**Kick-off: rail-mounted scanning gantry for concrete test slabs**

A highway research laboratory is starting a long corrosion study on reinforced concrete. It must carry radar and other probes over two slabs, repeatably, for years. We will build two gantries a year.

**Slabs and site**
- The slabs lie end to end, 1.6 m wide, with tops 180 to 350 mm above the floor. The scan field is 1.35 m across by 3.7 m along.
- Indoors, with concrete dust and an uneven floor that may be drilled.
- The machine must fit a bay 6.3 m long, 2.8 m wide and 2.1 m high, leaving out its mains lead, and weigh under 250 kg.

**Scanning**
- Probe payload is 10 kg. Probes fix with M6 screws on a 25 mm grid.
- Movement along a scan line (250 mm/s) and in height (170 mm within 8 s) is under computer control.
- An operator attends every scan and may step the machine between lines, with under 100 N of effort.
- Position is read to 0.5 mm in both horizontal directions.
- On landing, the drive may press the probe down with at most 50 N beyond its weight. A probe that catches a slab edge sees 150 N sideways.

**Equipment carried**
- Three instruments, each 426 x 88 x 330 mm and up to 7 kg, a radar control unit, a 22-inch VESA 100 monitor, keyboard and mouse.
- Someone will lean on the keyboard surface: 200 N at its edge.

**Safety and supply**
- 120 V, 15 A outlet; 850 W.
- Where the powered probe mount closes on the frame, leave 25 mm for fingers (ISO 13854).
- An emergency stop cuts powered motion and leaves the computer running.
- The machine must survive being shoved into the end of its track at 0.6 m/s.

**Making it**
Our shop saws, turns, mills, welds, cuts and folds sheet, and prints plastics. Suppliers cast, mould, extrude, form plastics, grind, wind springs, coat and make circuit boards.

The designer's answer:

## What the slabs and the operator ask for

Slabs 1.6 m wide set the span. A 2,100 mm gauge leaves 1,798 mm between the inner track posts. The load cases are:
- 10 kg of probe plus about 2 kg of holder on the lift: 12 x 9.81 = 118 N
- 150 N sideways at the antenna face
- 200 N on the keyboard tray
- a run into the end stops at 0.6 m/s

I estimate the rolling part at 127 kg, or 137 kg with payload.

## Who moves what

| Choice | Taken | Alternative | Why it loses |
|---|---|---|---|
| Running surface | Raised, shimmed tracks | Tracks laid straight on the floor | They follow its unevenness, which goes into probe height |
| Along the slabs | Pushed by hand, position measured | Motor drive | At 2.1 m gauge both sides must be driven in step, for a move the operator can make |
| Across | Toothed belt | Ball screw 20 x 10 | 250 mm/s needs 1,500 rpm; simply supported over 1.6 m, it whirls near 800 |
| Height | Lift the probe alone, 12 kg | Raise the whole cross beam | About 30 kg on two synchronised screws |
| Controls | On the gantry | Fixed desk | Every signal cable would trail 4 m; aboard, only the mains lead does, for about 50 kg more to push |

## Tracks that guide on one side only

Each track is a 200 x 25 x 3 channel, lips up, on supports every 750 mm. With 700 N on the worst leg, M = 700 x 750 / 4 = 131 N m. The section has I = 22,700 mm⁴, so the lip edge sees 123 MPa and the track sags about 1.3 mm, taking each span as simply supported. The twin wheels run close to the lips, which carry the bending.

Four small rollers beside the right feet run 0.2 mm from the lips. The left wheels have 5 mm each side, so a gauge error of less than that cannot bind the frame.

Each leg stands between two 150 mm wheels on a fixed 12 mm axle. At 350 N a wheel, 28 mm from the sleeve, the axle sees 9.8 N m / 169 mm³ = 58 MPa.

A sprung arm presses a wheel of 200 mm circumference onto the right track. Its 1,000-line encoder gives 0.2 mm a line. A knob on each side presses a pad onto a tread in one turn and holds the scan line.

Two dampers at each end meet the feet. The stop takes ½ x 137 x 0.6² = 25 J, or 490 N over 50 mm. I estimate that the trailing wheels lift at about 680 N.

## Cross axis: 60 N at the belt

A 40 x 80 slotted beam rests on the leg ties and hangs from the top frame at two points 700 mm apart. A size 15 rail with two blocks carries the carriage.

- **Needed:** 17 kg x 1.5 m/s² = 26 N, plus seals and cable drag.
- **Given:** the driver is set to 1.4 A, half the motor's 2.8 A. That leaves half of its 1.9 N m, on a 15.9 mm pitch radius = 60 N.

One turn moves 100 mm, so 300 mm/s is only 180 rpm, and the 1,000-line encoder reads 0.1 mm. The belt clamps are steel, so the inductive limit switches can sense them.

## A lift that lands softly and does not fall

- **Needed:** 118 N.
- **Given:** half of 0.55 N m on a 10 mm lead at 90% efficiency = 155 N; full current gives 310 N.

This screw runs backwards under load: 118 N x 10 mm / 2π = 0.19 N m. The motor therefore has a 1 N m brake that holds without power.

The slider hangs from the nut on four shoulder screws. When the probe lands, the nut runs on for up to 10 mm against a spring of 2.7 N/mm, preloaded by 4 mm. That gives 11 N at first touch and 38 N at most. A switch stops the lift after 3 mm.

The post is a 19.95 mm stainless tube with a 12 mm bore. At 150 N on a 341 mm lever it sees 76 MPa at the slider's mouth, and under 90 MPa in the set-screw groove just inside.

The housing ends 28 mm above the probe clamp, and 26 mm remain when the nut touches its top buffer.

## Pieces, at two machines a year

Tooling has no volume to carry it, so stock sections and flat sheet do most of the work. The case lid is the exception: its rounded, tapered shape is formed over a simple tool.

| Pieces | Material | Process | What it asks of the shape |
|---|---|---|---|
| Tracks, posts, legs | Steel S235 | Sawn and painted; tracks and legs drilled, posts and legs welded | Straight cuts; sleeves where bolts cross tubes |
| Soles, lugs, guide bars | Steel S235 | Laser-cut | Flat outlines |
| Axles, pulley shafts | C45 | Faced, ground | One diameter throughout |
| Spacers | 11SMnPb30 | Turned | Short rings |
| Beams, hangers | 6063-T6 slotted profile | Sawn, jig-drilled | Fixings in slots and tapped cores |
| Lift housing | 6063-T6 channel | Sawn, web milled | Every locating hole in one face |
| Pulley housings, carriage plate, slider, head and foot blocks | 6061-T6 | Milled | In the pulley housings, bearing seat and dowels from one set-up |
| Rack tubes | 6063-T6 | Mitred, welded, powder-coated | Vent in each rail |
| End and head plates, cradle, case, covers | 5052-H32 | Laser-cut, some folded | Constant thickness |
| Sensor post | Stainless 304 | Turned, centreless ground | One outside diameter, but for two grooves |
| Sensor plate | Acetal | Milled | Thick enough for M6 threads |
| Case lid | ABS | Vacuum-formed | 3° draft, large radii |
| Keyboard tray | 18 mm plywood | Routed | Rounded corners |

Wheels, bearings, guides, screw, belt, motors, dampers, switches, supplies, drivers and relays are bought.

## One mains lead, one moving loom

A ground-fault plug feeds a trailing lead to a junction box and power strip. Inside the case, one supply gives 36 V for the motors and another 24 V for control. The stop buttons open both channels of a safety relay. It drops two motor relays in series and the lift brake; the computer stays on the mains side.

The 22 mm loom to the carriage is clamped to the rear beam and to a mast on the lift. Between them it hangs from a glider in the beam's slot.

## Building and reaching it

1. Weld the supports, shim and anchor them, then fit tracks, stops and dampers.
2. Fit wheels to the legs, stand them in the tracks and tie them together.
3. Build the cross axis on a bench and slide it endwise onto the ties.
4. Build the lift on the carriage, while there is nothing above it.
5. Add the top frame, clamp the hangers once the cross beam is straight, then fit console, case and rack.
6. Wire, tie the fixed cables up to the beams, set the cross driver to 1.4 A, test the stop circuit, home and calibrate.

With the slider down, a key reaches the belt-clamp screws through holes in the lift cover. Instruments slide out once a bezel is off.

## Check against the brief

| Target | Verdict |
|---|---|
| Field 1.35 x 3.7 m | Met: 1.50 x 4.10 m between free dampers |
| Slab tops 180 to 350 mm | Met: antenna face reaches 150 to 390 mm |
| 10 kg payload | Met: 118 N of 155 N |
| M6 screws on a 25 mm grid | Met: 18 threaded holes |
| Equipment carried | Met: three bays of 427 x 88.5 x 330 mm, a shelf for the radar unit, a VESA 100 plate and a tray |
| 250 mm/s; 170 mm in 8 s | Met: 300 mm/s; 5.7 s at 30 mm/s |
| Position to 0.5 mm | Resolution is 0.1 and 0.2 mm; wheel slip, belt stretch and belt play to be tested. Missed along the tracks at the field's left edge: roller play lets the probe swing 0.4 / 1,190 x 1,750 = 0.6 mm, so the left track needs a measuring wheel too |
| Landing push 50 N | Missed if the touch switch fails: up to 310 N from the drive, plus 20 N of slider and holder, 330 N in all. While it works, 19 N of spring at 3 mm, plus 20 N of slider and holder |
| 150 N sideways | To be tested: the post sees under 90 MPa, but the slider's guide block takes 58 N m, and the carriage's two take 84 N m with the lift down |
| Push under 100 N | To be tested; 3% rolling resistance gives 40 N |
| End stop at 0.6 m/s | 25 J absorbed, of 2 x 30 J in the dampers; wheel lift to be tested |
| Bay 6.3 x 2.8 x 2.1 m | Met: 5.71 x 2.5 x 1.83 m, tray overhang included |
| Under 250 kg | Met on estimate: about 215 kg with the tracks; to be weighed |
| 200 N on the tray | To be tested; estimates are 91 MPa in its stem and 5 mm sag |
| 850 W | Not shown: unit ratings add up to 815 W before supply losses, and supplies giving 465 W will lose more than the 35 W left. The motors should draw less than their supply's 350 W; calculate that, then measure |
| 25 mm for fingers | Met: 26 mm at the top buffer |
| Emergency stop | Circuit provided; to be tested |
| Concrete dust, for years | Missed at the case: its fan and vents need filters, and the cooling a sum that allows for them. Life isn't shown; the laboratory must tell us the scans a year |

The weak spots are my own trade-offs, and stay open:
- If the touch switch fails, the lift can press with 310 + 20 = 330 N once the float is used up. A second switch on the slider, bypassed by a held key only to raise the lift again, must open the safety relay and halt the nut within 7 mm of float; the push there, 2.7 x (4 + 7) + 20 = 50 N, has nothing to spare and must be measured with the touch switch bridged. From 3 to 7 mm the nut takes 0.13 s at 30 mm/s; the switch, relay and brake that act within it, and a circuit that lets the key only raise the lift, have to be worked out.
- The cross axis has no brake and coasts after a stop, with ½ x 17 x 0.3² = 0.8 J. How far it runs on, and so whether its motor needs a brake, must be settled before release.
- The lift motor passes only about 50 mm under the hanger brackets. An arm can be caught there, or against the hangers. At full current the cross motor would push with 119 N, so its driver is set to 1.4 A, for 60 N; the push is to be measured before the first scan. Whether these gaps also need a guard is for the risk assessment, ahead of release.
- Open loops of cable can catch an arm. Those of the fixed cables are tied up to the beams at wiring, with ties packed with the machine; the model draws them untied. The moving loom's loop still needs a shield.
- The mains lead drags on the floor, and the operator walks left of the tracks to turn the knob there: a clear way for them is missed. The lead must come from a spring reel overhead. What the reel can hang from, and what its pull adds to the push along the tracks, have to be worked out with the laboratory.

The model below still lacks the second switch and its key, the left measuring wheel, the loom's shield and the case filters, and I hold its release for them; it also lacks the overhead reel, which can be settled on site, before the first scan.

design.py (build123d, millimetres) builds the pieces and their assembly, and ends with product, the parts list, where each made piece names the folder of its shop programs. Its other words: bodies: what moves as one, the first standing still; joins: how the copies of a body hold; joints: a tree, each at 0 in the pose drawn; after: joints that move first; lifts_off: kept on by its weight, or free to be pulled out; stops: copies that meet at the end of a range; couples: gears, screws, belts and cables; followers: pushed along until they touch; springs: their two ends; cables: drawn only; order: each copy with the way it comes from, and how far; show: about six seconds of the product at work; yearly: how many are made in a year; spec: the ratings, loads, sizes and flows of such a product; drives: what moves each axis; tools: tool points with their payload; unit: two parts of one bought reducer or screw. Part 1 of 5:

FILE: design.py
"""Rail-mounted NDE scanning gantry: pushed along two tracks, with a belt-driven cross axis and a ball-screw sensor lift."""

from collections import defaultdict, namedtuple
from contextlib import contextmanager
from itertools import groupby
from math import cos, pi, radians, sin, sqrt, tan

from build123d import *


X, Y, Z = Vector(1, 0, 0), Vector(0, 1, 0), Vector(0, 0, 1)
SIDES = (-1, 1)
CORNERS = [(a, b) for a in SIDES for b in SIDES]
CUT = Mode.SUBTRACT

# Metric fasteners
PITCH = {3: 0.5, 4: 0.7, 5: 0.8, 6: 1, 8: 1.25, 10: 1.5}
CLEAR = {3: 3.4, 4: 4.5, 5: 5.5, 6: 6.6, 8: 9, 10: 11}
CAP_HEAD = {3: (5.5, 2.5), 4: (7, 3), 5: (8.5, 4), 6: (10, 5), 8: (13, 6), 10: (16, 8)}  # across, key
BUTTON_HEAD = {3: (5.7, 2), 4: (7.6, 2.5), 5: (9.5, 3), 6: (10.5, 4), 8: (14, 5)}
NUT = {4: (7, 3.2), 5: (8, 4.7), 6: (10, 5.2), 8: (13, 6.8), 10: (16, 8.4), 12: (18, 10.8)}  # across flats, high
WASHER = {"Plain": (5.3, 10, 1), "Large": (6.4, 18, 1.6), "Thick": (8.4, 23, 4)}
BEARING = {"6201": (12, 32, 10), "6000": (10, 26, 8), "608": (8, 22, 7), "626": (6, 19, 6)}
SET_L = 6  # set screws go in with thread locker
DRILL_POINT, KEY_HOLE = 140, 7
DOWEL_D, DOWEL_L, DOWEL_TIGHT, DOWEL_SLIP = 4, 12, 3.97, 4.02
CLIP_W, CLIP_BAND, CLIP_TAB, CLIP_REACH = 12, 2.3, 1.6, {9: 13, 22: 19}  # P-clips; from the cable to the screw, by the cable's size

Bore = namedtuple("Bore", "at along d depth pitch head sink ream", defaults=(0, 0, 0, False))
Bore.__doc__ = "A hole from its mouth: pitch if tapped, head and sink if counterbored (no sink: countersunk)."


def holes(points, along, d, depth, **more):
    return [Bore(Vector(p), Vector(along), d, depth, **more) for p in points]


def clear(points, along, size, depth, sink=0):
    return holes(points, along, CLEAR[size], depth, head=CAP_HEAD[size][0] + 1 if sink else 0, sink=sink)


def tapped(points, along, size, depth, pitch=None):
    return holes(points, along, size, depth, pitch=pitch or PITCH[size])


def square(dx, dy, z=0, x=0, y=0):
    return [(x + a * dx / 2, y + b * dy / 2, z) for a, b in CORNERS]


def row(count, pitch):
    return [(k - (count - 1) / 2) * pitch for k in range(count)]


# Slotted profile, 40 series, slot 8
CELL, SLOT_MOUTH, SLOT_LIP, SLOT_ROOM, SLOT_DEEP, CORE_BORE, PROFILE_R = 40, 8.2, 4.3, 20, 12.2, 6.8, 3
CELLS = row(2, CELL)
SLOT_NUT_L = 16

# Tracks
GAUGE = 2100
TRACK_W, TRACK_H, TRACK_T, TRACK_L = 200, 25, 3, 5500
TRACK_FRONT, TRACK_Z = -2150, 130
RUN_Z = TRACK_Z + TRACK_T
STATIONS = [75 + 750 * k for k in range(8)]
POST_W, POST_T, POST_H, POST_SLOPE = 50, 2, 142, 25
ANCHOR_T, ANCHOR_HOLE = 4, 12  # flush under each post: shimmed level, it takes an M10 floor anchor through the post's open top; the anchors belong to the site
BEARER_W, BEARER_T, BEARER_L = 40, 6, TRACK_W + 2
STOP_W, STOP_L, STOP_BOLTS = 25, 192, row(2, 120)
DAMPER_D, DAMPER_PITCH, DAMPER_L, DAMPER_STROKE, DAMPER_ROD, DAMPER_CAP = 20, 1.5, 105, 50, 6, (16, 12)
STOP_PLACES = (STOP_W / 2, TRACK_L - STOP_W / 2)
TRACK_HOLES = clear([(0, TRACK_T, s) for s in STATIONS], -Y, 6, TRACK_T) + clear([(x, TRACK_T, s) for x in STOP_BOLTS for s in STOP_PLACES], -Y, 8, TRACK_T)
BEARER_HOLES = tapped([(0, BEARER_T / 2, BEARER_L / 2)], -Y, 6, BEARER_T)
STOP_HOLES = clear([(0, STOP_W / 2, STOP_L / 2 + s) for s in STOP_BOLTS], -Y, 8, STOP_W, 9) + tapped([(STOP_W / 2, 0, STOP_L / 2)], -X, DAMPER_D, STOP_W, DAMPER_PITCH)

# Wheels and legs; a leg's origin is its axle
WHEEL_D, WHEEL_W, TYRE_T, WHEEL_X, WHEELBASE = 150, 40, 14, 72, 1020
AXLE_Z = RUN_Z + WHEEL_D / 2
AXLE_D, AXLE_L = 11.98, 2 * WHEEL_X + WHEEL_W - 1
SLEEVE_D, SLEEVE_BORE, SLEEVE_L = 20, 12.3, 88
SPACER_D, SPACER_BORE, PIVOT_D, SPACER_FLANGE, SPACER_NECK, SPACER_NOSE = 16, 12.1, 15.94, 22, 4.4, 1
SPACER_L = WHEEL_X - WHEEL_W / 2 - SLEEVE_L / 2
BEARING_SPACER_L = WHEEL_W - 2 * BEARING["6201"][2]
LEG_W, LEG_D, LEG_T, LEG_L, LEAN = 80, 50, 2, 1005, 24
LEG_SLOT, LEG_SLOTS = 16, [(255, 505), (660, 985)]
HEAD_BOLTS, TIE_BOLT, OUTRIGGER_BOLT = (935, 985), 505, 714
LEG_BOLTS = (TIE_BOLT, OUTRIGGER_BOLT, *HEAD_BOLTS)
STRAP_AT, STRAP_W, STRAP_T, STRAP_TAIL, STRAP_DROOP, ENCODER_LEAD = 465, 7.6, 1.5, 120, 35, 6  # the cable tie round the front right leg
SOLE_W, SOLE_T, SOLE_DROP, HEEL, TOE = 92, 6, 56, 12, 105
LEG_START = -SOLE_DROP / cos(radians(LEAN))
CRUSH_D, CRUSH_T, CRUSH_L = 20, 4, LEG_W  # 124 MPa under a tight M10
GUIDE_W, GUIDE_T, GUIDE_L, GUIDE_AHEAD, GUIDE_BOLTS = 25, 6, 190, 85, row(2, 50)
ROLLER_X, ROLLER_SPACER = TRACK_W / 2 - TRACK_T - BEARING["626"][1] / 2 - 0.2, (6.2, 9.5, 2)
ROLLER_SET = 2  # each roller slides in a fork, and is set to the track's lip
LUG_L, LUG_W, LUG_T, LUG_AT = 44, 24, 8, 95
LOCK_STUD, LOCK_GAP, LOCK_BITE = 70, 0.5, 0.5  # one turn presses the shoe onto the tread with about 320 N, 1.2 MPa
SHOE_D, SHOE_T, SHOE_NECK = 20, 4, 5
MEASURE_D, MEASURE_W, MEASURE_AT, MEASURE_HUB = 200 / pi, 12, 17, 8  # 200 round
ARM_T, ARM_HORN, ARM_EYE = 4, 17.5, 10
ARM_X = (SLEEVE_L + SPACER_NECK - ARM_T) / 2
ARM_L = (WHEEL_D - MEASURE_D) / 2 / sin(radians(LEAN))
ENCODER_D, ENCODER_L, ENCODER_PILOT = 40, 39, 20
ENCODER_SCREWS = [(15 * cos(radians(a)), 15 * sin(radians(a))) for a in (60, 180, 300)]
SPRING_D, SPRING_WIRE, SPRING_COILS, SPRING_FREE, SPRING_FITTED = 7, 0.9, 30, 36, 58
LEG_HOLES = holes([(LEG_W / 2, 0, 0)], -X, SLEEVE_D + 0.3, LEG_W) + holes([(LEG_W / 2, 0, s) for s in LEG_BOLTS], -X, CRUSH_D + 0.3, LEG_W)
SOLE_HOLES = tapped([(x, -GUIDE_AHEAD, SOLE_T) for x in GUIDE_BOLTS], -Z, 6, SOLE_T)
LUG_HOLES = tapped([(WHEEL_X - LEG_W / 2, 0, LUG_T)], -Z, 6, LUG_T)
AXLE_HOLES = tapped([(0, 0, 0)], Z, 6, 16) + tapped([(0, 0, AXLE_L)], -Z, 6, 16)
ARM_HOLES = holes([(0, 0, ARM_T)], -Z, SPACER_D, ARM_T, ream=True) + clear([(ARM_L + x, y, ARM_T) for x, y in ENCODER_SCREWS], -Z, 3, ARM_T)


def up_leg(s):
    """Distance from the A-frame's middle, and height, of the point s up a leg."""
    return WHEELBASE / 2 - s * sin(radians(LEAN)), AXLE_Z + s * cos(radians(LEAN))


# Top frame
BEAM_L, BEAM_Y, BEAM_Z = 2270, 150, 1185
BEAM_UNDER, BEAM_TOP, BEAM_FACE = BEAM_Z - CELL, BEAM_Z + CELL, -BEAM_Y - CELL / 2
FRAME_D = 2 * BEAM_Y + CELL
CHEEK_T, CHEEK_R, CHEEK_H, CHEEK_FLANGE, CHEEK_SCREW = 5, 8, 100, 45, 31
END_T, BUTTON_HOLE, END_BUTTON_Y = 3, 22.5, -90
GLAND_D, GLAND_HOLE = 20, 20.5
LAMP_W, LAMP_H, LAMP_T, LAMP_R, LAMP_ROOM, LAMP_UP = 138, 126, 1.5, 2, 30, 3
LAMP_SCREWS = [(-50, CELLS[0]), (50, CELLS[1])]
HEAD_T, HEAD_W, HEAD_H, APRON_W = 3, 144, 132, 115
GROMMET_D, GROMMET_BORE, GROMMET_LIP, GROMMET_UP = 12, 8, 2, 52
HANGER_X, HANGER_TOP = 350, 1200  # the levers clamp the hangers once the cross beam is set straight; the lift sets the sensor's height
BRACKET_W, BRACKET_T, BRACKET_SCREW = 50, 5, 28

# Cross axis
CROSS_Y, CROSS_Z, CROSS_LEFT, CROSS_L = -50, 730, -1010, 2110
CROSS_BACK, CROSS_UNDER, CROSS_TOP = CROSS_Y + CELL / 2, CROSS_Z - CELL, CROSS_Z + CELL
RAIL_Z, BELT_Z = (CROSS_Z + c for c in CELLS)
CROSS_STROKE, CARRIAGE_X = 1500, -572
SWITCHES = (-800, -480, 800)
HANGER_L = HANGER_TOP - CROSS_TOP
TIE_W, TIE_T, TIE_L, TIE_SCREW = 40, 4, 650, 24
TIE_Y, TIE_Z = up_leg(TIE_BOLT)
RAIL_W, RAIL_PITCH, RAIL_SINK, GUIDE_H, BLOCK_W, BLOCK_L, BLOCK_HOLES = 15, 60, 5.3, 28, 34, 61.4, 26  # profile rail, size 15
CROSS_RAIL_L, CROSS_RAIL_SCREWS = 1760, 30
STRIP_W, STRIP_T, STRIP_L = 12, 5, 890
BLOCK_X = 76
BUMP_W, BUMP_L, BUMP_X, BUMP_SCREWS = 25, 50, 897, (23, 41)
BUFFER_D, BUFFER_L = 20, 15
TEETH, BELT_PITCH, BELT_W, BELT_T, BELT_Y = 20, 5, 15, 1.7, -15  # HTD 5M
PULLEY_D, PULLEY_FLANGE, PULLEY_L, PULLEY_HUB, SHIM_T = 30.69, 36, 28, 8, 1
HOUSING_IN, HOUSING_OUT, HOUSING_UP, HOUSING_BACK, HOUSING_POCKET, HOUSING_ROOM, HOUSING_WEB = 38, 32, 30, 4, 30, 42, 12
BELT_WAY, BELT_WAYS = 8, row(2, 32)
HOUSING_DOWN = BELT_Z - CROSS_UNDER
HOUSING_D = {1: 80, -1: 74}  # drive end, idler end
PULLEY_X = {1: CROSS_LEFT + CROSS_L + HOUSING_IN, -1: CROSS_LEFT - HOUSING_IN}
SEAT_RELIEF, RELIEF_DEEP, COUPLING_ROOM, COUPLING_DEEP, LEAD_IN = 22, 4, 30, 39, 0.5
HOLE_PLUG_D, HOLE_PLUG_L, HOLE_PLUG_T = 14.2, 6, 1.5  # 0.2 tight in the upper counterbore, which would let a finger reach the coupling
CAP_T = 12
CAP_SCREWS, CAP_DOWELS = [(x, s * 25.5) for x in (-30, 24) for s in SIDES], [(-12, s * 25.5) for s in SIDES]
SHAFT_D, SHAFT_PLAY, SHAFT_FLAT, SHAFT_FLAT_L, SHAFT_FLAT_AT = 10, 0.025, 0.5, 6, 13
SHAFT_L = {1: 66, -1: 46}
MOTOR_W, MOTOR_HOLES, MOTOR_PILOT, MOTOR_SHAFT_L, MOTOR_FLANGE = 56.4, 47.14, 38.1, 21, 5  # NEMA 23
PILOT_SEAT, PILOT_DEEP = MOTOR_PILOT + 0.1, 2.5
Motor = namedtuple("Motor", "stack brake encoder shaft plugs")  # three lengths, the shaft's diameter, and each plug's start and length
CROSS_MOTOR, LIFT_MOTOR = Motor(76, 0, 20, 8, [((18, -11, -62), 72), ((18, 0, -86), 84)]), Motor(41, 50, 45, 6.35, [((18, 0, -125), 22)])
COVER_T, COVER_R, COVER_W, COVER_UP, COVER_DOWN, COVER_L = 1, 1.5, 26.5, 22, 7, 1050
COVER_SCREWS = row(3, 450)
PLATE_L, PLATE_T, PLATE_Y, PLATE_SINK = 200, 10, CROSS_BACK + GUIDE_H, 4.5
CLAMP_L, CLAMP_W, CLAMP_H, CLAMP_X, CLAMP_SCREWS = 35, 26, 12, 20, row(2, 10)
DRAW_Y, DRAW_Z, TENSION = 4, 6, 4  # the two clamps take up 8: one tooth, and the stretch at 150 N
BELT_BED = BELT_W + 0.5
CLAMP_TOP = BELT_Z - PULLEY_D / 2 - BELT_T
JAW_T, JAW_GROOVE, JAW_DEEP, JAW_GROOVES, JAW_SCREWS = 10, 3.2, 2.2, row(CLAMP_L // BELT_PITCH, BELT_PITCH), (25, 20)  # a groove for each tooth under the jaw

# Lift; its pieces have their origin on the screw's axis
SENSOR_L, SENSOR_W, SENSOR_T, SENSOR_Z = 175, 100, 12, 420
COLLAR_H, COLLAR_JAW, COLLAR_PINCH, SLIT = 16, 17, -17, 1.5
FINGER_GAP = 28  # ISO 13854: 25 are left round the holder even on the top buffer, so the housing ends this far above it
LIFT_W, LIFT_T, LIFT_TOP, LIFT_AXIS, LIFT_STROKE = 70, 6, 850, 50, 240
LIFT_Y, LIFT_Z = PLATE_Y + PLATE_T + LIFT_AXIS, SENSOR_Z + SENSOR_T + COLLAR_H + FINGER_GAP
LIFT_L, LIFT_WEB, LIFT_REAR, INSET_PLAY = LIFT_TOP - LIFT_Z, LIFT_T - LIFT_AXIS, LIFT_W - LIFT_AXIS, 0.5
INSET_W, INSET_SPAN = LIFT_W - 2 * (LIFT_T + INSET_PLAY), (LIFT_WEB, LIFT_REAR - INSET_PLAY)  # both blocks are dowelled to the face that carries the rail
INSET_SCREWS, INSET_DOWELS = row(2, 42), row(2, 20)
LIFT_BOLTS = [(a * 23, CROSS_Z + b * 30) for a, b in CORNERS]
LIFT_RAIL_L, LIFT_RAIL_SCREWS, LIFT_RAIL_Z = 330, 6, 655
HEAD_BLOCK_H, HEAD_SEAT, FOOT_BLOCK_H = 16, 12, 10
INSET_LEVELS = (LIFT_Z + FOOT_BLOCK_H / 2, LIFT_TOP - HEAD_BLOCK_H / 2)
TOP_BUFFER, BOTTOM_BUFFER, OVERRUN = (18, 24, 5), (22, 32, 3), 2
MOUNT_W, MOUNT_H, MOUNT_FLOOR, MOUNT_SCREWS, MOUNT_ACCESS, RING_RELIEF = 56, 57, 8, (44, 20), 27.5, 18
SCREW_D, SCREW_LEAD, SCREW_L, JOURNAL_L, SCREW_END = 10, 10, 300, 35, (6, 9)
SCREW_SPACER = (8.1, 12, 12)
NUT_D, NUT_L, NUT_FLANGE, NUT_RIM, NUT_FLATS, NUT_CIRCLE, NUT_ROOM = 23, 19, 6, 40, 25, 32, 24
NUT_SCREWS = [(NUT_CIRCLE / 2 * cos(radians(a)), NUT_CIRCLE / 2 * sin(radians(a))) for a in (30, 150, 210, 330)]
# The slider hangs from the nut's flange on four shoulder screws, so the nut finds the screw's axis by itself.
FLOAT, FLOAT_PIN, FLOAT_THREAD = 10, 4, 7
FLOAT_D, FLOAT_WIRE, FLOAT_COILS, FLOAT_FREE, FLOAT_FITTED, FLOAT_ROOM = 17, 1.5, 5, 29, 25, 18
FLOAT_SEAT = NUT_L - FLOAT + FLOAT_FITTED
TOUCH_L, TOUCH_W, TOUCH_T, TOUCH_SCREWS, TOUCH_LEAD_X = 38, 10, 5, (-5, -14), 24
SLIDER_W, SLIDER_D, SLIDER_L, SLIDER_Z, BLOCK_UP = 42, 32, 80, 771, 3
QUILL_D, QUILL_PLAY, QUILL_BORE, QUILL_NOSE = 20, 0.05, 12, 27
QUILL_WAY, WIPER_D, WIPER_T = 21, 28, 5  # the rail alone guides the post
QUILL_GROOVE_D, QUILL_GROOVE_W, QUILL_GROOVES = 19.2, 5, (8, 20)
NOTCH_W, NOTCH_AT, KEY_AT, KEY_TIP = 4.05, 6, 5, 7  # a pin in a notch at each end clocks the post, one way only
QUILL_L = SLIDER_Z - SLIDER_L / 2 - SENSOR_Z - SENSOR_T
COLLAR_SCREWS, COLLAR_SINK = [(27, 9), (27, -40), (-27, -40), (-27, -9)], 6.2  # round the post, clear of the jaw; 10 kg on any hole put under 5 MPa on a washer
ANTENNA_W, ANTENNA_H, ANTENNA_Y, ANTENNA_SCREWS, ANTENNA_SINK = 60, 30, -12, [(x, -35) for x in row(2, 25)], 5
RADAR_W, RADAR_H, RADAR_X, RADAR_SCREWS = 72, 74, 100, row(2, 25)  # it passes the housing at 29
SENSOR_GRID = [(50 + x, y) for x in row(7, 25) for y in row(3, 25) if y or x >= 0]  # six holes lie round the post, for a heavy probe in the antenna's place
LIFT_COVER_T, LIFT_COVER_SCREWS = 3, [(s * (LIFT_W - LIFT_T) / 2, LIFT_L / 2 + z) for s in SIDES for z in row(4, 114)]
LOOM_BOX, LOOM_BOX_AT, LOOM_BOX_EARS = (56, 70, 60), 184, [(0, y) for y in row(2, 82)]
LIFT_SWITCH_X, LIFT_SWITCHES = 15, [SLIDER_Z + SLIDER_L / 2 - LIFT_Z, SLIDER_Z - SLIDER_L / 2 - LIFT_STROKE - LIFT_Z]
SWITCH_ROOM, SWITCH_ROOM_DEEP, SWITCH_ROOM_ENDS = 20, 7, [(x, INSET_SPAN[1]) for x in (16.5, INSET_W / 2)]  # keeps the foot block out of the lower switch's field
BELT_KEYS = [(s * CLAMP_X + x, CLAMP_TOP - CLAMP_H / 2 - LIFT_Z) for s in SIDES for x in CLAMP_SCREWS]  # with the slider down, a key frees the belt clamps through cover and housing

# Festoon: the loom is clamped to the rear beam and to a mast on the lift, and hangs from a glider in between
LOOM_D, LOOM_CLIP_X, GLIDER_X, GLIDER_L, GLIDER_DROP, GLIDER_SHARE = 22, 290, -80, 30, 28, 0.25
MAST_W, MAST_T, MAST_R, MAST_L, MAST_FOOT, MAST_OUT, MAST_Z, MAST_SCREWS, MAST_CLIP = 22, 3, 4, 200, 55, 19, 745, (12, 36), 188
MAST_X, GLIDER_REACH = -16, HANGER_X - CELL / 2 - BRACKET_W - GLIDER_L / 2

BEAM_HOLES = tapped([(0, c, 0) for c in CELLS], Z, 8, 20) + tapped([(0, c, BEAM_L) for c in CELLS], -Z, 8, 20)
SWITCH_HOLES = tapped([(-CELL / 2, 0, x - CROSS_LEFT) for x in SWITCHES], X, 12, CELL, 1)
CROSS_HOLES = (
    clear([(0, CELL, s * HANGER_X - CROSS_LEFT) for s in SIDES], -Y, 8, 2 * CELL)
    + SWITCH_HOLES
    + tapped([(0, c, 0) for c in CELLS], Z, 8, 22)
    + tapped([(0, c, CROSS_L) for c in CELLS], -Z, 8, 22)
)
HANGER_HOLES = tapped([(0, 0, 0)], Z, 8, 22)
TIE_HOLES = clear([(0, CROSS_UNDER - TIE_Z, TIE_L / 2 + e * TIE_Y) for e in SIDES], X, 10, TIE_T) + clear([(TIE_SCREW, 0, TIE_L / 2 + e * CROSS_Y) for e in SIDES], Y, 8, TIE_T)
BRACKET_HOLES = clear([(0, BRACKET_SCREW, FRAME_D / 2 + e * CROSS_Y) for e in SIDES], X, 8, BRACKET_T) + clear([(BRACKET_SCREW, 0, FRAME_D / 2 + e * BEAM_Y) for e in SIDES], Y, 8, BRACKET_T)
STRIP_HOLES = tapped([(0, STRIP_T / 2, STRIP_L / 2 + s) for s in row(CROSS_RAIL_SCREWS // 2, RAIL_PITCH)], -Y, 4, STRIP_T)
BUMP_HOLES = tapped([(0, 0, 0)], Z, 6, 12) + clear([(0, BUMP_W / 2, s) for s in BUMP_SCREWS], -Y, 5, BUMP_W)
HOUSING_HOLES = {
    s: tapped([(s * x, 0, z) for x, z in CAP_SCREWS], -Y, 4, 10)
    + holes([(s * x, 0, z) for x, z in CAP_DOWELS], -Y, DOWEL_TIGHT, 7, ream=True)
    + clear([(s * HOUSING_OUT, CROSS_Y - HOUSING_BACK, z) for z in (0, -CELL)], -s * X, 8, HOUSING_IN + HOUSING_OUT, HOUSING_IN + HOUSING_OUT - HOUSING_WEB)
    for s in SIDES
}
HOUSING_HOLES[1] += tapped([(x, -HOUSING_D[1], z) for x, z, _ in square(MOTOR_HOLES, MOTOR_HOLES)], Y, 5, 13)
HOUSING_HOLES[1] += holes([(8.5, -47.5, HOUSING_UP)], -Z, KEY_HOLE, 22)  # a key reaches the coupling's clamp screw here
CAP_HOLES = clear([(x, y, CAP_T) for x, y in CAP_SCREWS], -Z, 4, CAP_T) + holes([(x, y, CAP_T) for x, y in CAP_DOWELS], -Z, DOWEL_SLIP, 7, ream=True)
PLATE_HOLES = (
    clear([p for s in SIDES for p in square(BLOCK_HOLES, BLOCK_HOLES, PLATE_T, s * BLOCK_X, RAIL_Z - CROSS_Z)], -Z, 4, PLATE_T, PLATE_SINK)
    + tapped([(x, z - CROSS_Z, PLATE_T) for x, z in LIFT_BOLTS], -Z, 5, PLATE_T)
    + clear([(0, LIFT_RAIL_Z + 1.5 * RAIL_PITCH - CROSS_Z, PLATE_T)], -Z, 4, PLATE_T)  # clears a rail screw's tip
)
CLAMP_HOLES = tapped(square(*JAW_SCREWS, BELT_T), -Z, 3, 7.5) + tapped([(x, CLAMP_W / 2, -CLAMP_H / 2) for x in CLAMP_SCREWS], -Y, 4, 8)
JAW_HOLES = clear(square(*JAW_SCREWS), Z, 3, JAW_T) + clear([(CLAMP_L / 2, DRAW_Y, DRAW_Z)], -X, 4, CLAMP_L) + tapped([(-CLAMP_L / 2, -DRAW_Y, DRAW_Z)], X, 4, 15)
LIFT_HOLES = (
    tapped([(0, 0, LIFT_RAIL_Z - LIFT_Z + s) for s in row(LIFT_RAIL_SCREWS, RAIL_PITCH)], Y, 4, LIFT_T)
    + clear([(x, 0, z - LIFT_Z) for x, z in LIFT_BOLTS], Y, 5, LIFT_T)
    + holes([(x, 0, z) for x, z in BELT_KEYS], Y, KEY_HOLE, LIFT_T)
    + clear([(x, 0, z - LIFT_Z) for x in INSET_SCREWS for z in INSET_LEVELS], Y, 5, LIFT_T)
    + holes([(x, 0, z - LIFT_Z) for x in INSET_DOWELS for z in INSET_LEVELS], Y, DOWEL_SLIP, LIFT_T, ream=True)
    + tapped([(x, LIFT_W, z) for x, z in LIFT_COVER_SCREWS], -Y, 3, 8)
)
LIFT_COVER_HOLES = (
    clear(LIFT_COVER_SCREWS, Z, 3, LIFT_COVER_T)
    + holes([*BELT_KEYS, (-TOUCH_LEAD_X, LOOM_BOX_AT)], Z, 5, LIFT_COVER_T)
    + tapped([(-LIFT_SWITCH_X, y) for y in LIFT_SWITCHES], Z, 8, LIFT_COVER_T, 1)
    + tapped([(x, LOOM_BOX_AT + y) for x, y in LOOM_BOX_EARS], Z, 3, LIFT_COVER_T)
    + tapped([(-MAST_X, MAST_Z - LIFT_Z + s) for s in MAST_SCREWS], Z, 4, LIFT_COVER_T)
)
HEAD_BLOCK_HOLES, FOOT_BLOCK_HOLES = (
    tapped([(x, LIFT_WEB, high / 2) for x in INSET_SCREWS], Y, 5, 11.5) + holes([(x, LIFT_WEB, high / 2) for x in INSET_DOWELS], Y, DOWEL_TIGHT, 7, ream=True) for high in (HEAD_BLOCK_H, FOOT_BLOCK_H)
)
HEAD_BLOCK_HOLES += tapped(square(*MOUNT_SCREWS, HEAD_BLOCK_H), -Z, 4, 10)
MOUNT_HOLES = (
    clear(square(*MOUNT_SCREWS, MOUNT_H), -Z, 4, MOUNT_H, MOUNT_H - 32)
    + tapped(square(MOTOR_HOLES, MOTOR_HOLES, MOUNT_H), -Z, 5, 13)
    + holes([(6.5, MOUNT_W / 2, MOUNT_ACCESS)], -Y, KEY_HOLE, 18)  # a key reaches the coupling's clamp screw here
)
SLIDER_HOLES = (
    holes([(0, 0, SLIDER_L / 2)], -Z, QUILL_BORE, SLIDER_L)
    + tapped([(0, SLIDER_D / 2, z - SLIDER_L / 2) for z in QUILL_GROOVES], -Y, 4, (SLIDER_D - QUILL_D) / 2 + 0.5)
    + tapped([(x, y, SLIDER_L / 2) for x, y in NUT_SCREWS], -Z, 3, FLOAT_THREAD + 1)
    + tapped([(SLIDER_W / 2, 0, SLIDER_L / 2 + z) for z in TOUCH_SCREWS], -X, 3, 6)
    + holes([(SLIDER_W / 2, 0, QUILL_NOSE - KEY_AT - SLIDER_L / 2)], -X, DOWEL_TIGHT, (SLIDER_W - QUILL_D) / 2 + 1, ream=True)
    + clear([(x, SLIDER_D / 2, z + BLOCK_UP) for x, z, _ in square(BLOCK_HOLES, BLOCK_HOLES)], -Y, 4, SLIDER_D, 6.5)
)
COLLAR_HOLES = (
    clear([(COLLAR_PINCH, COLLAR_JAW, COLLAR_H / 2)], -Y, 5, COLLAR_JAW - SLIT / 2, 6)
    + tapped([(COLLAR_PINCH, -SLIT / 2, COLLAR_H / 2)], -Y, 5, 15)
    + tapped([(x, y, 0) for x, y in COLLAR_SCREWS], Z, 5, 11)
    + clear([(x, y, COLLAR_H) for x, y in ANTENNA_SCREWS], -Z, 4, COLLAR_H, ANTENNA_SINK)
    + holes([(LIFT_W / 2, 0, KEY_AT)], -X, DOWEL_TIGHT, (LIFT_W - QUILL_D) / 2 + 1, ream=True)
)
SENSOR_HOLES = (
    tapped([(x, y, 0) for x, y in SENSOR_GRID], Z, 6, SENSOR_T)
    + holes([(x, y, 0) for x, y in COLLAR_SCREWS], Z, CLEAR[5], SENSOR_T, head=WASHER["Plain"][1] + 1, sink=COLLAR_SINK)
    + clear([(x, y, 0) for x, y in ANTENNA_SCREWS] + [(RADAR_X, y, 0) for y in RADAR_SCREWS], Z, 4, SENSOR_T)
)

# Console
MONITOR_W, MONITOR_H, MONITOR_X, MONITOR_Z, VESA = 520, 325, 536, 1362, 100  # VESA 100
MONITOR_BOSS, MONITOR_T, CAMERA_X, SENSOR_NUB_X, MONITOR_KEYS = 25, 30, -175, -57, (170, 185, 200)
SCREEN_W, SCREEN_H, SCREEN_UP, SCREEN_ROOM = 480, 272, 9, 1.5
UPRIGHT_L, VESA_W, VESA_T, VESA_SCREWS = 285, 125, 5, row(2, 70)
STEM_D, STEM_L, STEM_X, STEM_Y = 20, 315, 590, BEAM_FACE - 20  # 200 N on the tray's left corner: 91 MPa, and 57 in the stay
GRIP_W, GRIP_D, GRIP_SCREW_X = 60, 40, 19
FLANGE_D, FLANGE_SCREWS = 90, 48
TRAY_Z, TRAY_T, TRAY_R = 900, 18, 25
TRAY_OUTLINE = [(-375, 80), (-375, -280), (70, -370), (230, -590), (390, -590), (390, -330), (245, -230), (245, 80)]  # about the stem
KEYBOARD_AT, KEYBOARD_TURN, PAD_AT = (-130, -195), -9, (308, -460)
STATION_AT, STATION_W, STATION_H, STATION_SCREWS = (195, 30), 74, 76, row(2, 50)
STAY_W, STAY_T, STAY_R, STAY_TAB, STAY_SCREW = 25, 4, 5, 45, 28
STAY_RISE = TRAY_Z - TRAY_T - CROSS_UNDER - STAY_T
STAY_FOOT = (GAUGE / 2 - LEG_W / 2 - TIE_SCREW, -270)
STAY_REACH = STAY_RISE + 2 * STAY_SCREW
TIE_HOLES += clear([(TIE_SCREW, 0, TIE_L / 2 + e * STAY_FOOT[1]) for e in SIDES], Y, 6, TIE_T)
TRAY_BOLTS = [p[:2] for p in square(FLANGE_SCREWS, FLANGE_SCREWS)]
STAY_BOLT = (STAY_FOOT[0] - STAY_REACH - STEM_X, STAY_FOOT[1] - STEM_Y)
OUTRIGGER_W, OUTRIGGER_H, OUTRIGGER_T, OUTRIGGER_L, OUTRIGGER_REAR = 60, 40, 5, 1000, 245  # on both right legs; 200 N on the mouse wing: 50 MPa and 5 mm
WING_BOLTS = [(375, -370), (375, -545)]
OUTRIGGER_Y, OUTRIGGER_Z = up_leg(OUTRIGGER_BOLT)
OUTRIGGER_HOLES = clear([(0, TRAY_Z - TRAY_T - OUTRIGGER_Z, OUTRIGGER_REAR + e * OUTRIGGER_Y) for e in SIDES], X, 10, OUTRIGGER_T)
OUTRIGGER_HOLES += clear([((GAUGE - LEG_W) / 2 - STEM_X - x, 0, OUTRIGGER_REAR - STEM_Y - y) for x, y in WING_BOLTS], Y, 6, OUTRIGGER_T)
UPRIGHT_HOLES = clear([(0, -CELL / 2, CELL + c) for c in CELLS], Y, 8, CELL)
VESA_HOLES = holes([(0, y, VESA_T) for y in VESA_SCREWS], -Z, CLEAR[5], VESA_T, head=11.2) + clear(square(VESA, VESA, VESA_T), -Z, 4, VESA_T)
GRIP_HOLES = (
    clear([(-GRIP_SCREW_X, -GRIP_D / 2, z) for z in CELLS], Y, 6, GRIP_D)
    + clear([(GRIP_SCREW_X, -GRIP_D / 2, z) for z in CELLS], Y, 6, (GRIP_D - SLIT) / 2)
    + tapped([(GRIP_SCREW_X, GRIP_D / 2, z) for z in CELLS], -Y, 6, (GRIP_D - SLIT) / 2)
)
TRAY_HOLES = clear([(x, y, TRAY_T) for x, y in (*TRAY_BOLTS, STAY_BOLT)], -Z, 6, TRAY_T) + clear([(STATION_AT[0] + x, STATION_AT[1], TRAY_T) for x in STATION_SCREWS], -Z, 4, TRAY_T)
TRAY_HOLES += holes([(x, y, TRAY_T) for x, y in WING_BOLTS], -Z, CLEAR[6], TRAY_T, head=13.5)

# Control case; its origin is the middle of the floor's upper face
CASE_W, CASE_D, CASE_H, CASE_T, CASE_R, FLOOR_T, FLOOR_RIM = 504, 354, 200, 2, 25, 3, 3
FOOT_D, FOOT_H, CASE_FEET = 30, 22, square(400, 2 * BEAM_Y)
CASE_Z = BEAM_TOP + FOOT_H + FLOOR_T
LID_T, LID_H, LID_LAP, LID_R, LID_DRAFT, LID_SCREWS = 2.75, 70, 20, 20, 3, row(2, 380)
LID_FACE = CASE_D / 2 + LID_T + (LID_LAP + BUTTON_HEAD[4][0]) / 2 * tan(radians(LID_DRAFT))
LID_GRIP_UP, LID_GRIPS = 28, row(2, 220)
LID_GRIP_X = CASE_W / 2 + LID_T + (LID_LAP - LID_GRIP_UP) * tan(radians(LID_DRAFT))
LID_HOLES = [h for s in SIDES for h in clear([(x, s * LID_FACE, LID_LAP / 2) for x in LID_SCREWS], -s * Y, 4, LID_T + 1)]
PANEL_W, PANEL_H, PANEL_T, PANEL_X, PANEL_Z = 382, 110, 2, -18, 87
PANEL_SCREWS = [p[:2] for p in square(PANEL_W - 20, PANEL_H - 20, 0, PANEL_X, PANEL_Z)]
PANEL_PORTS = {"Mains inlet": (-165, 85, 30.5), "Main switch": (-16, 85, BUTTON_HOLE), "Reset button": (58, 76, BUTTON_HOLE), "Data socket": (140, 80, BUTTON_HOLE)}
FAN_AT, FAN_W, FAN_T, FAN_SCREWS, VENT_AT, VENT = (-150, 120), 60, 25, 50, (150, 130), 4
GLANDS, GLAND_Z, LOOM_X = row(8, 42), 55, 195
MOTOR_SUPPLY, LOGIC_SUPPLY = (215, 115, 30), (99, 82, 30)
MOTOR_SUPPLY_AT, LOGIC_SUPPLY_AT, DRIVERS_AT, BOARD_AT, EARTH_AT = (-125, 60), (-150, -65), [(50, 55), (115, 55)], (125, -75), (-70, -105)
RELAYS_AT, RELAY_H, SAFETY_AT, SAFETY_H, LIMITER_AT, LIMITER_H = [(-68, -42), (-26, -42)], 48, (16, -65), 100, (190, 55), 28
MOTOR_SUPPLY_SCREWS, LOGIC_SUPPLY_SCREWS = square(150, 50), [(x, 0, 0) for x in row(2, 55)]
DRIVER_SCREWS, RELAY_SCREWS = [(0, y, 0) for y in row(2, 112)], [(0, y, 0) for y in row(2, 62)]
BOARD_W, BOARD_D, BOARD_T, STANDOFF_L = 130, 90, 1.6, 12
BOARD_SCREWS = square(BOARD_W - 10, BOARD_D - 10)
MODULE_AT = (-8, 20)
BOARD_PLUGS = {name: (x, 34) for name, x in zip(("fan", "cross switches", "cross driver", "lift driver", "loom"), (-48, -33, -12, 11, 36))}
BOARD_PLUGS |= {name: (x, -34) for name, x in zip(("supply", "safety", "lamps", "encoder", "trigger"), (-48, -35, -22, 24, 42))}
FLOOR_UNITS = [("Motor supply", MOTOR_SUPPLY_AT, MOTOR_SUPPLY_SCREWS), ("Logic supply", LOGIC_SUPPLY_AT, LOGIC_SUPPLY_SCREWS), *[("Stepper driver", p, DRIVER_SCREWS) for p in DRIVERS_AT]]
FLOOR_UNITS += [*[("Motor relay", p, RELAY_SCREWS) for p in RELAYS_AT], ("Inrush limiter", LIMITER_AT, RELAY_SCREWS), ("Safety relay", SAFETY_AT, DRIVER_SCREWS)]

# Instrument rack; its origin is its middle
RACK_W, RACK_H, RACK_D, RACK_TUBE, RACK_T, RACK_X, RACK_Y = 600, 424, 400, 35, 2, 834, 35
SKID_H, SKID_T, SKID_R, SKID_FLANGE, SKID_SCREW = 58, 3, 4, 36, 22
RACK_Z = BEAM_TOP + SKID_H + RACK_H / 2
RACK_BOLTS, RACK_FRAMES = row(2, 300), row(2, RACK_D - RACK_TUBE)
RACK_SLEEVE_D, RACK_SLEEVE_T, RACK_SLEEVE_L = 12, 2.5, RACK_TUBE
RACK_VENT = 3  # lets the air out of the hoop while it is welded shut
RACK_RAIL_HOLES = holes([(RACK_TUBE / 2, 0, z) for z in RACK_BOLTS], -X, RACK_SLEEVE_D + 0.3, RACK_TUBE) + holes([(-RACK_TUBE / 2, 0, 0)], X, RACK_VENT, RACK_T)
UNIT_W, UNIT_H, UNIT_D, UNIT_PLAY = 426, 88, 330, 0.5  # 19-inch bodies, 2U; each slides onto a deck of its own, between two bezels
DECK_W, DECK_T, DECK_WINDOW, DECK_SLOT, DECK_SLOTS = UNIT_W + 2 * UNIT_PLAY, 2, (320, 220), (32, 14), row(2, 370)
UNIT_PITCH = UNIT_H + UNIT_PLAY + DECK_T
CRADLE_T, CRADLE_H, CRADLE_LIP = 3, 139, 35
DECKS, WELD_SLOT, WELD_SLOTS = row(4, UNIT_PITCH), (30, 8), row(3, 120)
JAMB_W, JAMB_T, JAMB_L, JAMB_SCREWS = 12, 8, 250, row(2, 180)
JAMB_X = (DECK_W + JAMB_W) / 2 + CRADLE_T
JAMB_HOLES = tapped([(0, JAMB_T / 2, JAMB_L / 2 + z) for z in JAMB_SCREWS], -Y, 5, JAMB_T)
BEZEL_H, BEZEL_WINDOW = 284, (414, 264)
BOBBIN_D, BOBBIN_L, BOBBIN_ON_LIP, BOBBINS = 28, 40, 19, row(2, 280)
SHELL_T, SHELL_R, SHELL_W, SHELL_H = 2, 3, RACK_W - RACK_TUBE, RACK_H - RACK_TUBE
SHELL_D = RACK_D - 2 * RACK_TUBE
DIAGONAL = Vector(1, 1).normalized()
CRADLE_KNEE = Vector((DECK_W + CRADLE_T) / 2, CRADLE_H)
LIP_WAY = Vector(-DIAGONAL.X, DIAGONAL.Y)
BOBBIN_FOOT = CRADLE_KNEE + LIP_WAY * BOBBIN_ON_LIP + DIAGONAL * CRADLE_T / 2
FACET = (BOBBIN_FOOT.dot(DIAGONAL) + BOBBIN_L + SHELL_T / 2) * sqrt(2)
SHELF_W, SHELF_D, SHELF_H, SHELF_X = 400, RACK_D + 10, 28, 26
CONTROL_W, CONTROL_D, CONTROL_H, CONTROL_AT, CONTROL_SCREWS = 280, 200, 108, (-12, -50), square(220, 140)
CONTROL_SIDE, DISPLAY, GRILLE = (6, 116), ((-10, 115), (-5, 35)), ((155, 205), (-36, 36))
BUMPERS = {-1: (-115, 65, 115), 1: (-155, -115, 115)}

# Bought units: thread and length of each panel fitting's barrel, depth of tapped holes, thickness of ears
BARRELS = {"Loom socket": (30, 20), "Mains inlet": (30, 40), "Main switch": (22, 55), "Reset button": (22, 45), "Data socket": (22, 25), "End stop switch": (22, 45), "Warning lamp": (22, 14), "Cable gland": (GLAND_D, 10)}
SOCKET_DEEP, EAR_T, TAG_T, TOOTHED_T, CONTACT_T = 9, 3, 0.8, 0.5, 1
TAG_L, TAG_UP = 13, TOOTHED_T + NUT[4][1] + TAG_T

# Earth bonds of case, beams, entry plate, rack and shelf, and the cable holders by face: its y, its way, their z and x
CASE_BOND, BEAM_BONDS, ENTRY_BOND, RACK_BOND, SHELF_BOND = (-225, -10), {-1: (-490,), 1: (-300, 500)}, 40, (120, -60), 16
HOLDER_UP, HOLDER_LOOP, WALL_PLUG, MAINS_D, MAINS_CLIP_X = 16, 22, (44, 36, 85), 9, -1000
HOLDERS = {"front": (CELL / 2 - BEAM_Y, Y, CELLS[1], (-850, -450, -100, 250, 750)), "inner": (BEAM_Y - CELL / 2, -Y, CELLS[1], (-700, -200, 250)), "rear": (-BEAM_FACE, Y, CELLS[0], (400, 780, 1080)), "face": (BEAM_FACE, -Y, CELLS[0], (-470,))}
WALL_PLUG_AT = (-1750, 640, WALL_PLUG[1] / 2)

# Mains fittings on the front beam
STRIP_AT, POWER_L, POWER_H, OUTLETS = -835, 280, 28, (-98, -28, 42, 108)
JUNCTION_AT, HUB_AT, USB_AT = -625, -320, 850
BEAM_FITTINGS = {name: (x, [(s, 0) for s in row(2, pitch)]) for name, x, pitch in (("Power strip", STRIP_AT, POWER_L + 14), ("Junction box", JUNCTION_AT, 76), ("Sensor hub", HUB_AT, 78), ("USB hub", USB_AT, 104))}


# Features that many pieces share; each works on the part that is being built


def at(point, z=Z, x=None):
    return Plane(Vector(point), x_dir=x, z_dir=z).location


def block(xs, ys, zs, mode=Mode.ADD):
    with Locations([(sum(xs) / 2, sum(ys) / 2, sum(zs) / 2)]):
        Box(*(abs(b - a) for a, b in (xs, ys, zs)), mode=mode)


def about(size, middle=0):
    return middle - size / 2, middle + size / 2


def rod(d, length, start=(0, 0, 0), along=Z, mode=Mode.ADD):
    with Locations(at(start, along)):
        Cylinder(d / 2, length, align=(Align.CENTER, Align.CENTER, Align.MIN), mode=mode)


def cone(d0, d1, length, start, along, mode=CUT):
    with Locations(at(start, along)):
        Cone(d0 / 2, d1 / 2, length, align=(Align.CENTER, Align.CENTER, Align.MIN), mode=mode)


def slab(w, d, r, zs, x=0, y=0, mode=Mode.ADD):
    with BuildSketch(Plane((x, y, zs[0]))) as outline:
        RectangleRounded(w, d, r)
    extrude(outline.sketch, zs[1] - zs[0], mode=mode)


def hexagon(flats, zs, mode=Mode.ADD):
    with BuildSketch(Plane.XY.offset(zs[0])) as outline:
        RegularPolygon(flats / 2, 6, major_radius=False)
    extrude(outline.sketch, zs[1] - zs[0], mode=mode)


def seat(d, depth, mouth, along):
    """A round seat with its lead-in."""
    rod(d, depth, mouth, along, CUT)
    cone(d + 2 * LEAD_IN, d, LEAD_IN, mouth, along)


def pilot(hole):
    """Diameter and depth of the drill that opens a hole."""
    if hole.pitch:
        return round(hole.d - hole.pitch + 0.01, 1), hole.depth + 3 * hole.pitch
    return (round(hole.d - 0.2, 1), hole.depth + 1) if hole.ream else (hole.d, hole.depth)


def drill(bores):
    tools = []
    for hole in bores:
        mouth, (d, depth) = Plane(hole.at, z_dir=hole.along), pilot(hole)
        section = [(0, 0), (max(hole.head, hole.d) / 2, 0)]
        if hole.head:
            section += [(hole.head / 2, hole.sink), (hole.d / 2, hole.sink)] if hole.sink else [(hole.d / 2, (hole.head - hole.d) / 2)]
        section += [(hole.d / 2, hole.depth)] + [(d / 2, hole.depth), (d / 2, depth)] * (d < hole.d) + [(0, depth + d / 2 / tan(radians(DRILL_POINT / 2)))]
        tools.append(Solid.revolve(Face(Wire.make_polygon([mouth.from_local_coords((r, 0, z)) for r, z in section])), 360, Axis(hole.at, hole.along)))
    add(tools, mode=CUT)


def fold(line, thickness, radius, length):
    """Sheet folded along a middle line in XY, as long as length about z = 0."""
    points = [Vector(p) for p in line]
    normals = [Z.cross(b - a).normalized() for a, b in zip(points, points[1:])]
    mitres = [(m + n) * (thickness / 2 / (1 + m.dot(n))) for m, n in zip(normals[:1] + normals, normals + normals[-1:])]
    with BuildSketch() as section:
        Polygon(*[p - m for p, m in zip(points, mitres)], *[p + m for p, m in zip(points, mitres)][::-1], align=None)
        for k in range(1, len(points) - 1):
            inward = mitres[k] * (1 if normals[k - 1].cross(normals[k]).Z > 0 else -1)
            fillet(section.vertices().sort_by_distance(points[k] + inward)[0], radius)
            fillet(section.vertices().sort_by_distance(points[k] - inward)[0], radius + thickness)
    extrude(section.sketch, length / 2, both=True)


def box_tube(w, h, wall, zs):
    slab(w, h, 2 * wall, zs)
    slab(w - 2 * wall, h - 2 * wall, wall, zs, mode=CUT)


def ring(bore, d, length):
    with BuildPart() as part:
        rod(d, length)
        rod(bore, length, mode=CUT)
    return part.part


def bar(w, h, length, bores):
    with BuildPart() as part:
        block(about(w), about(h), (0, length))
        drill(bores)
    return part.part


def angle(w, h, wall, length, bores):
    with BuildPart() as part:
        block((0, w), (0, h), (0, length))
        block((wall, w), (wall, h), (0, length), CUT)
        drill(bores)
    return part.part


def channel(w, h, wall, length, bores):
    with BuildPart() as part:
        block(about(w), (0, h), (0, length))
        block(about(w - 2 * wall), (wall, h), (0, length), CUT)
        drill(bores)
    return part.part


def profile_section(cells):
    """Slotted profile, 40 along x and cells x 40 along y."""
    half = [(SLOT_MOUTH / 2, 0), (SLOT_MOUTH / 2, SLOT_LIP), (SLOT_ROOM / 2, SLOT_LIP), (SLOT_ROOM / 2, 7.8), (5.6, SLOT_DEEP)]
    mouths = [((s * CELL / 2, y), s * 90) for s in SIDES for y in row(cells, CELL)] + [((0, s * cells * CELL / 2), 90 + s * 90) for s in SIDES]
    with BuildSketch() as section:
        RectangleRounded(CELL, cells * CELL, PROFILE_R)
        with Locations(*[Location(p, turn) for p, turn in mouths]):
            Polygon(*half, *[(-u, v) for u, v in half[::-1]], align=None, mode=CUT)
        with GridLocations(1, CELL, 1, cells):
            Circle(CORE_BORE / 2, mode=CUT)
        with GridLocations(CELL - 10, cells * CELL - 10, 2, 2):
            RectangleRounded(6, 6, 1, mode=CUT)
        if cells == 2:
            waist = [(17, -8), (17, 8), (11, 8), (5.5, 13.5)]
            Polygon(*waist, *[(-u, v) for u, v in waist[:0:-1]], *[(-u, -v) for u, v in waist[1:]], *[(u, -v) for u, v in waist[:1:-1]], align=None, mode=CUT)
    return section.sketch


def profile(cells, length, bores):
    section = profile_section(cells)
    with BuildPart() as part:
        extrude(section, length)
        drill(bores)
    return part.part


# Tracks


def make_track():
    return channel(TRACK_W, TRACK_H, TRACK_T, TRACK_L, TRACK_HOLES)


def make_support_post():
    with BuildPart() as post:
        box_tube(POST_W, POST_W, POST_T, (0, POST_H + POST_W))
        split(bisect_by=Plane((0, 0, POST_H), z_dir=Z.rotate(Axis.Y, POST_SLOPE)), keep=Keep.BOTTOM)
    return post.part


def make_support_bearer():
    return bar(BEARER_W, BEARER_T, BEARER_L, BEARER_HOLES)


def make_anchor_plate():
    with BuildPart() as plate:
        slab(POST_W, POST_W, 2 * POST_T, (0, ANCHOR_T))
        Hole(ANCHOR_HOLE / 2)
    return plate.part


def make_track_stop():
    return bar(STOP_W, STOP_W, STOP_L, STOP_HOLES)


# A-frames and running gear


def make_leg():
    with BuildPart() as leg:
        box_tube(LEG_W, LEG_D, LEG_T, (LEG_START - LEG_D, LEG_L))
        split(bisect_by=Plane((0, 0, LEG_START), z_dir=Z.rotate(Axis.X, LEAN)))
        with BuildSketch(Plane.XZ.offset(LEG_D / 2)):
            for low, high in LEG_SLOTS:
                with Locations((0, (low + high) / 2)):
                    SlotOverall(high - low, LEG_SLOT, rotation=90)
        extrude(amount=-LEG_T, mode=CUT)
        drill(LEG_HOLES)
    return leg.part


def make_axle_sleeve():
    return ring(SLEEVE_BORE, SLEEVE_D, SLEEVE_L)


def make_sole():
    with BuildPart() as sole:
        slab(SOLE_W, HEEL + TOE, 6, (0, SOLE_T), y=(HEEL - TOE) / 2)
        drill(SOLE_HOLES)
    return sole.part


def make_lock_lug():
    with BuildPart() as lug:
        block((0, LUG_L), about(LUG_W), (0, LUG_T))
        fillet(lug.edges().filter_by(Axis.Z).group_by(Axis.X)[-1], 8)
        drill(LUG_HOLES)
    return lug.part


def make_axle():
    with BuildPart() as axle:
        rod(AXLE_D, AXLE_L)
        chamfer(axle.edges().filter_by(GeomType.CIRCLE), LEAD_IN)
        drill(AXLE_HOLES)
    return axle.part


def make_wheel_spacer():
    with BuildPart() as spacer:
        rod(PIVOT_D, SPACER_L)
        rod(SPACER_FLANGE, SPACER_L - SPACER_NECK - SPACER_NOSE, (0, 0, SPACER_NECK))
        rod(SPACER_BORE, SPACER_L, mode=CUT)
    return spacer.part


def make_bearing_spacer():
    return ring(SPACER_BORE, SPACER_D, BEARING_SPACER_L)


def make_crush_sleeve():
    return ring(CRUSH_D - 2 * CRUSH_T, CRUSH_D, CRUSH_L)


def make_guide_bar():
    with BuildPart() as guide:
        with BuildSketch():
            RectangleRounded(GUIDE_L, GUIDE_W, 3)
            for s in SIDES:
                SlotCenterPoint((s * GUIDE_L / 2, 0), (s * (ROLLER_X - ROLLER_SET), 0), CLEAR[6], mode=CUT)
        extrude(amount=GUIDE_T)
        drill(clear([(x, 0) for x in GUIDE_BOLTS], Z, 6, GUIDE_T))
    return guide.part


def make_roller_spacer():
    return ring(*ROLLER_SPACER)


def make_encoder_arm():
    with BuildPart() as arm:
        with BuildSketch():
            Circle(13)
            Rectangle(ARM_L, 20, align=(Align.MIN, Align.CENTER))
            SlotCenterPoint((-ARM_HORN / 2, 0), (0, 0), ARM_EYE)
            with Locations((ARM_L, 0)):
                Circle(ENCODER_D / 2 + 1)
                Circle(ENCODER_PILOT / 2 + 0.15, mode=CUT)
            with Locations((-ARM_HORN, 0)):
                Circle(2, mode=CUT)  # the spring hooks in here
        extrude(amount=ARM_T)
        drill(ARM_HOLES)
    return arm.part


def make_arm_spring():
    return ring(SPRING_D - 2 * SPRING_WIRE, SPRING_D, SPRING_FITTED)


def make_head_cheek():
    with BuildPart() as cheek:
        fold([(CHEEK_T / 2, -CHEEK_H), (CHEEK_T / 2, -CHEEK_T / 2), (CHEEK_FLANGE, -CHEEK_T / 2)], CHEEK_T, CHEEK_R, FRAME_D)
        drill(clear([(0, z - BEAM_UNDER, s * y) for y, z in map(up_leg, HEAD_BOLTS) for s in SIDES], X, 10, CHEEK_T))
        drill(clear([(CHEEK_SCREW, 0, s * BEAM_Y) for s in SIDES], -Y, 8, CHEEK_T))
    return cheek.part


def make_leg_tie():
    return angle(TIE_W, TIE_W, TIE_T, TIE_L, TIE_HOLES)


# Top frame


def make_top_beam():
    return profile(2, BEAM_L, BEAM_HOLES)

def frame_end(bores):
    with BuildPart() as plate:
        slab(FRAME_D, 2 * CELL, PROFILE_R, (0, END_T))
        drill(clear(square(2 * BEAM_Y, CELL), Z, 8, END_T) + bores)
    return plate.part


def make_end_plate():
    return frame_end(holes([(END_BUTTON_Y, 0)], Z, BUTTON_HOLE, END_T))


def make_entry_plate():
    return frame_end(holes([(END_BUTTON_Y, 0)], Z, GLAND_HOLE, END_T) + clear([(ENTRY_BOND, 0)], Z, 4, END_T))


def make_head_plate():
    with BuildPart() as plate:
        slab(HEAD_W, HEAD_H, 4, (0, HEAD_T), y=LAMP_UP)
        slab(APRON_W, CHEEK_H, 4, (0, HEAD_T), y=-CELL - CHEEK_H / 2)
        block(about(LEG_SLOT), (-CELL - CHEEK_H, LAMP_UP - HEAD_H / 2), (0, HEAD_T), CUT)  # in line with the leg's slot
        drill(clear(LAMP_SCREWS, Z, 5, HEAD_T) + holes([(0, GROMMET_UP)], Z, GROMMET_D, HEAD_T))
    return plate.part


def make_lamp_box():
    inset, deep = LAMP_R + LAMP_T, LAMP_ROOM + LAMP_T
    with BuildPart() as box:
        block(about(LAMP_W - 2 * inset), about(LAMP_H - 2 * inset, LAMP_UP), (LAMP_ROOM, deep))
        for way, out, long in ((X, LAMP_W, LAMP_H), (-X, LAMP_W, LAMP_H), (Y, LAMP_H, LAMP_W), (-Y, LAMP_H, LAMP_W)):
            with BuildSketch(Plane(Y * LAMP_UP + way * (out / 2 - inset) + Z * (deep - inset), x_dir=way, z_dir=way.cross(Z))):
                Circle(inset)
                Circle(LAMP_R, mode=CUT)
                Rectangle(inset, inset, align=Align.MIN, mode=Mode.INTERSECT)
                with Locations((LAMP_R, 0)):
                    Rectangle(LAMP_T, deep - inset, align=(Align.MIN, Align.MAX))
            extrude(amount=long / 2 - inset, both=True)
        drill(holes([(0, LAMP_UP, deep)], -Z, BUTTON_HOLE, LAMP_T))
        drill(clear([(x, y, deep) for x, y in LAMP_SCREWS], -Z, 5, LAMP_T))
    return box.part


def make_hanger():
    return profile(1, HANGER_L, HANGER_HOLES)


def make_hanger_bracket():
    return angle(BRACKET_W, BRACKET_W, BRACKET_T, FRAME_D, BRACKET_HOLES)


# Cross axis


def make_cross_beam():
    return profile(2, CROSS_L, CROSS_HOLES)


def make_nut_strip():
    return bar(STRIP_W, STRIP_T, STRIP_L, STRIP_HOLES)


def make_buffer_block():
    return bar(BUMP_W, BUMP_W, BUMP_L, BUMP_HOLES)


def pulley_housing(end):
    """The origin is on the pulley's axis, in the face that takes the cap."""
    _, outer, wide = BEARING["6000"]
    with BuildPart() as housing:
        block((-end * HOUSING_IN, end * HOUSING_OUT), (-HOUSING_D[end], 0), (-HOUSING_DOWN, HOUSING_UP))
        rod(HOUSING_ROOM, HOUSING_POCKET, along=-Y, mode=CUT)
        for z in BELT_WAYS:  # too narrow for a finger to follow the belt into the nip
            block((-end * HOUSING_IN, 0), (-HOUSING_POCKET, 0), about(BELT_WAY, z), CUT)
        seat(outer, wide, (0, -HOUSING_POCKET, 0), -Y)
        rod(SEAT_RELIEF, wide + RELIEF_DEEP, (0, -HOUSING_POCKET, 0), -Y, CUT)
        if end > 0:
            rod(COUPLING_ROOM, COUPLING_DEEP, (0, -HOUSING_D[end], 0), Y, CUT)
            seat(PILOT_SEAT, PILOT_DEEP, (0, -HOUSING_D[end], 0), Y)  # NEMA 23
        drill(HOUSING_HOLES[end])
    return housing.part


def make_drive_housing():
    return pulley_housing(1)


def make_idler_housing():
    return pulley_housing(-1)


def make_bearing_cap():
    _, outer, wide = BEARING["6000"]
    with BuildPart() as cap:
        block((-HOUSING_IN, HOUSING_OUT), about(2 * HOUSING_UP), (0, CAP_T))
        seat(outer, wide, (0, 0, CAP_T), -Z)
        rod(SEAT_RELIEF, wide + 1, (0, 0, CAP_T), -Z, CUT)
        drill(CAP_HOLES)
    return cap.part


def pulley_shaft(end):
    with BuildPart() as shaft:
        rod(SHAFT_D - SHAFT_PLAY, SHAFT_L[end])
        chamfer(shaft.edges().filter_by(GeomType.CIRCLE), LEAD_IN)
        block((SHAFT_D / 2 - SHAFT_FLAT, SHAFT_D), about(SHAFT_D), about(SHAFT_FLAT_L, SHAFT_FLAT_AT), CUT)  # flat for the set screw
    return shaft.part


def make_drive_shaft():
    return pulley_shaft(1)


def make_idler_shaft():
    return pulley_shaft(-1)


def make_belt_cover():
    near, far = COVER_T / 2, COVER_W - COVER_T / 2
    with BuildPart() as cover:
        fold([(near, -COVER_DOWN), (near, COVER_UP), (far, COVER_UP), (far, COVER_DOWN)], COVER_T, COVER_R, COVER_L)
        drill(clear([(0, 0, z) for z in COVER_SCREWS], X, 4, COVER_T))
    return cover.part


def make_carriage_plate():
    with BuildPart() as plate:
        block(about(PLATE_L), about(2 * CELL), (0, PLATE_T))
        for wide, deep in ((CLEAR[4], PLATE_T), (CAP_HEAD[4][0] + 1, PLATE_SINK)):  # the belt clamps slide here to tension the belt
            with BuildSketch(Plane.XY.offset(PLATE_T)):
                with Locations(*[(s * CLAMP_X, CLAMP_TOP - CLAMP_H / 2 - CROSS_Z) for s in SIDES]):
                    SlotCenterToCenter(2 * CLAMP_SCREWS[1] + TENSION, wide)
            extrude(amount=-deep, mode=CUT)
        drill(PLATE_HOLES)
    return plate.part
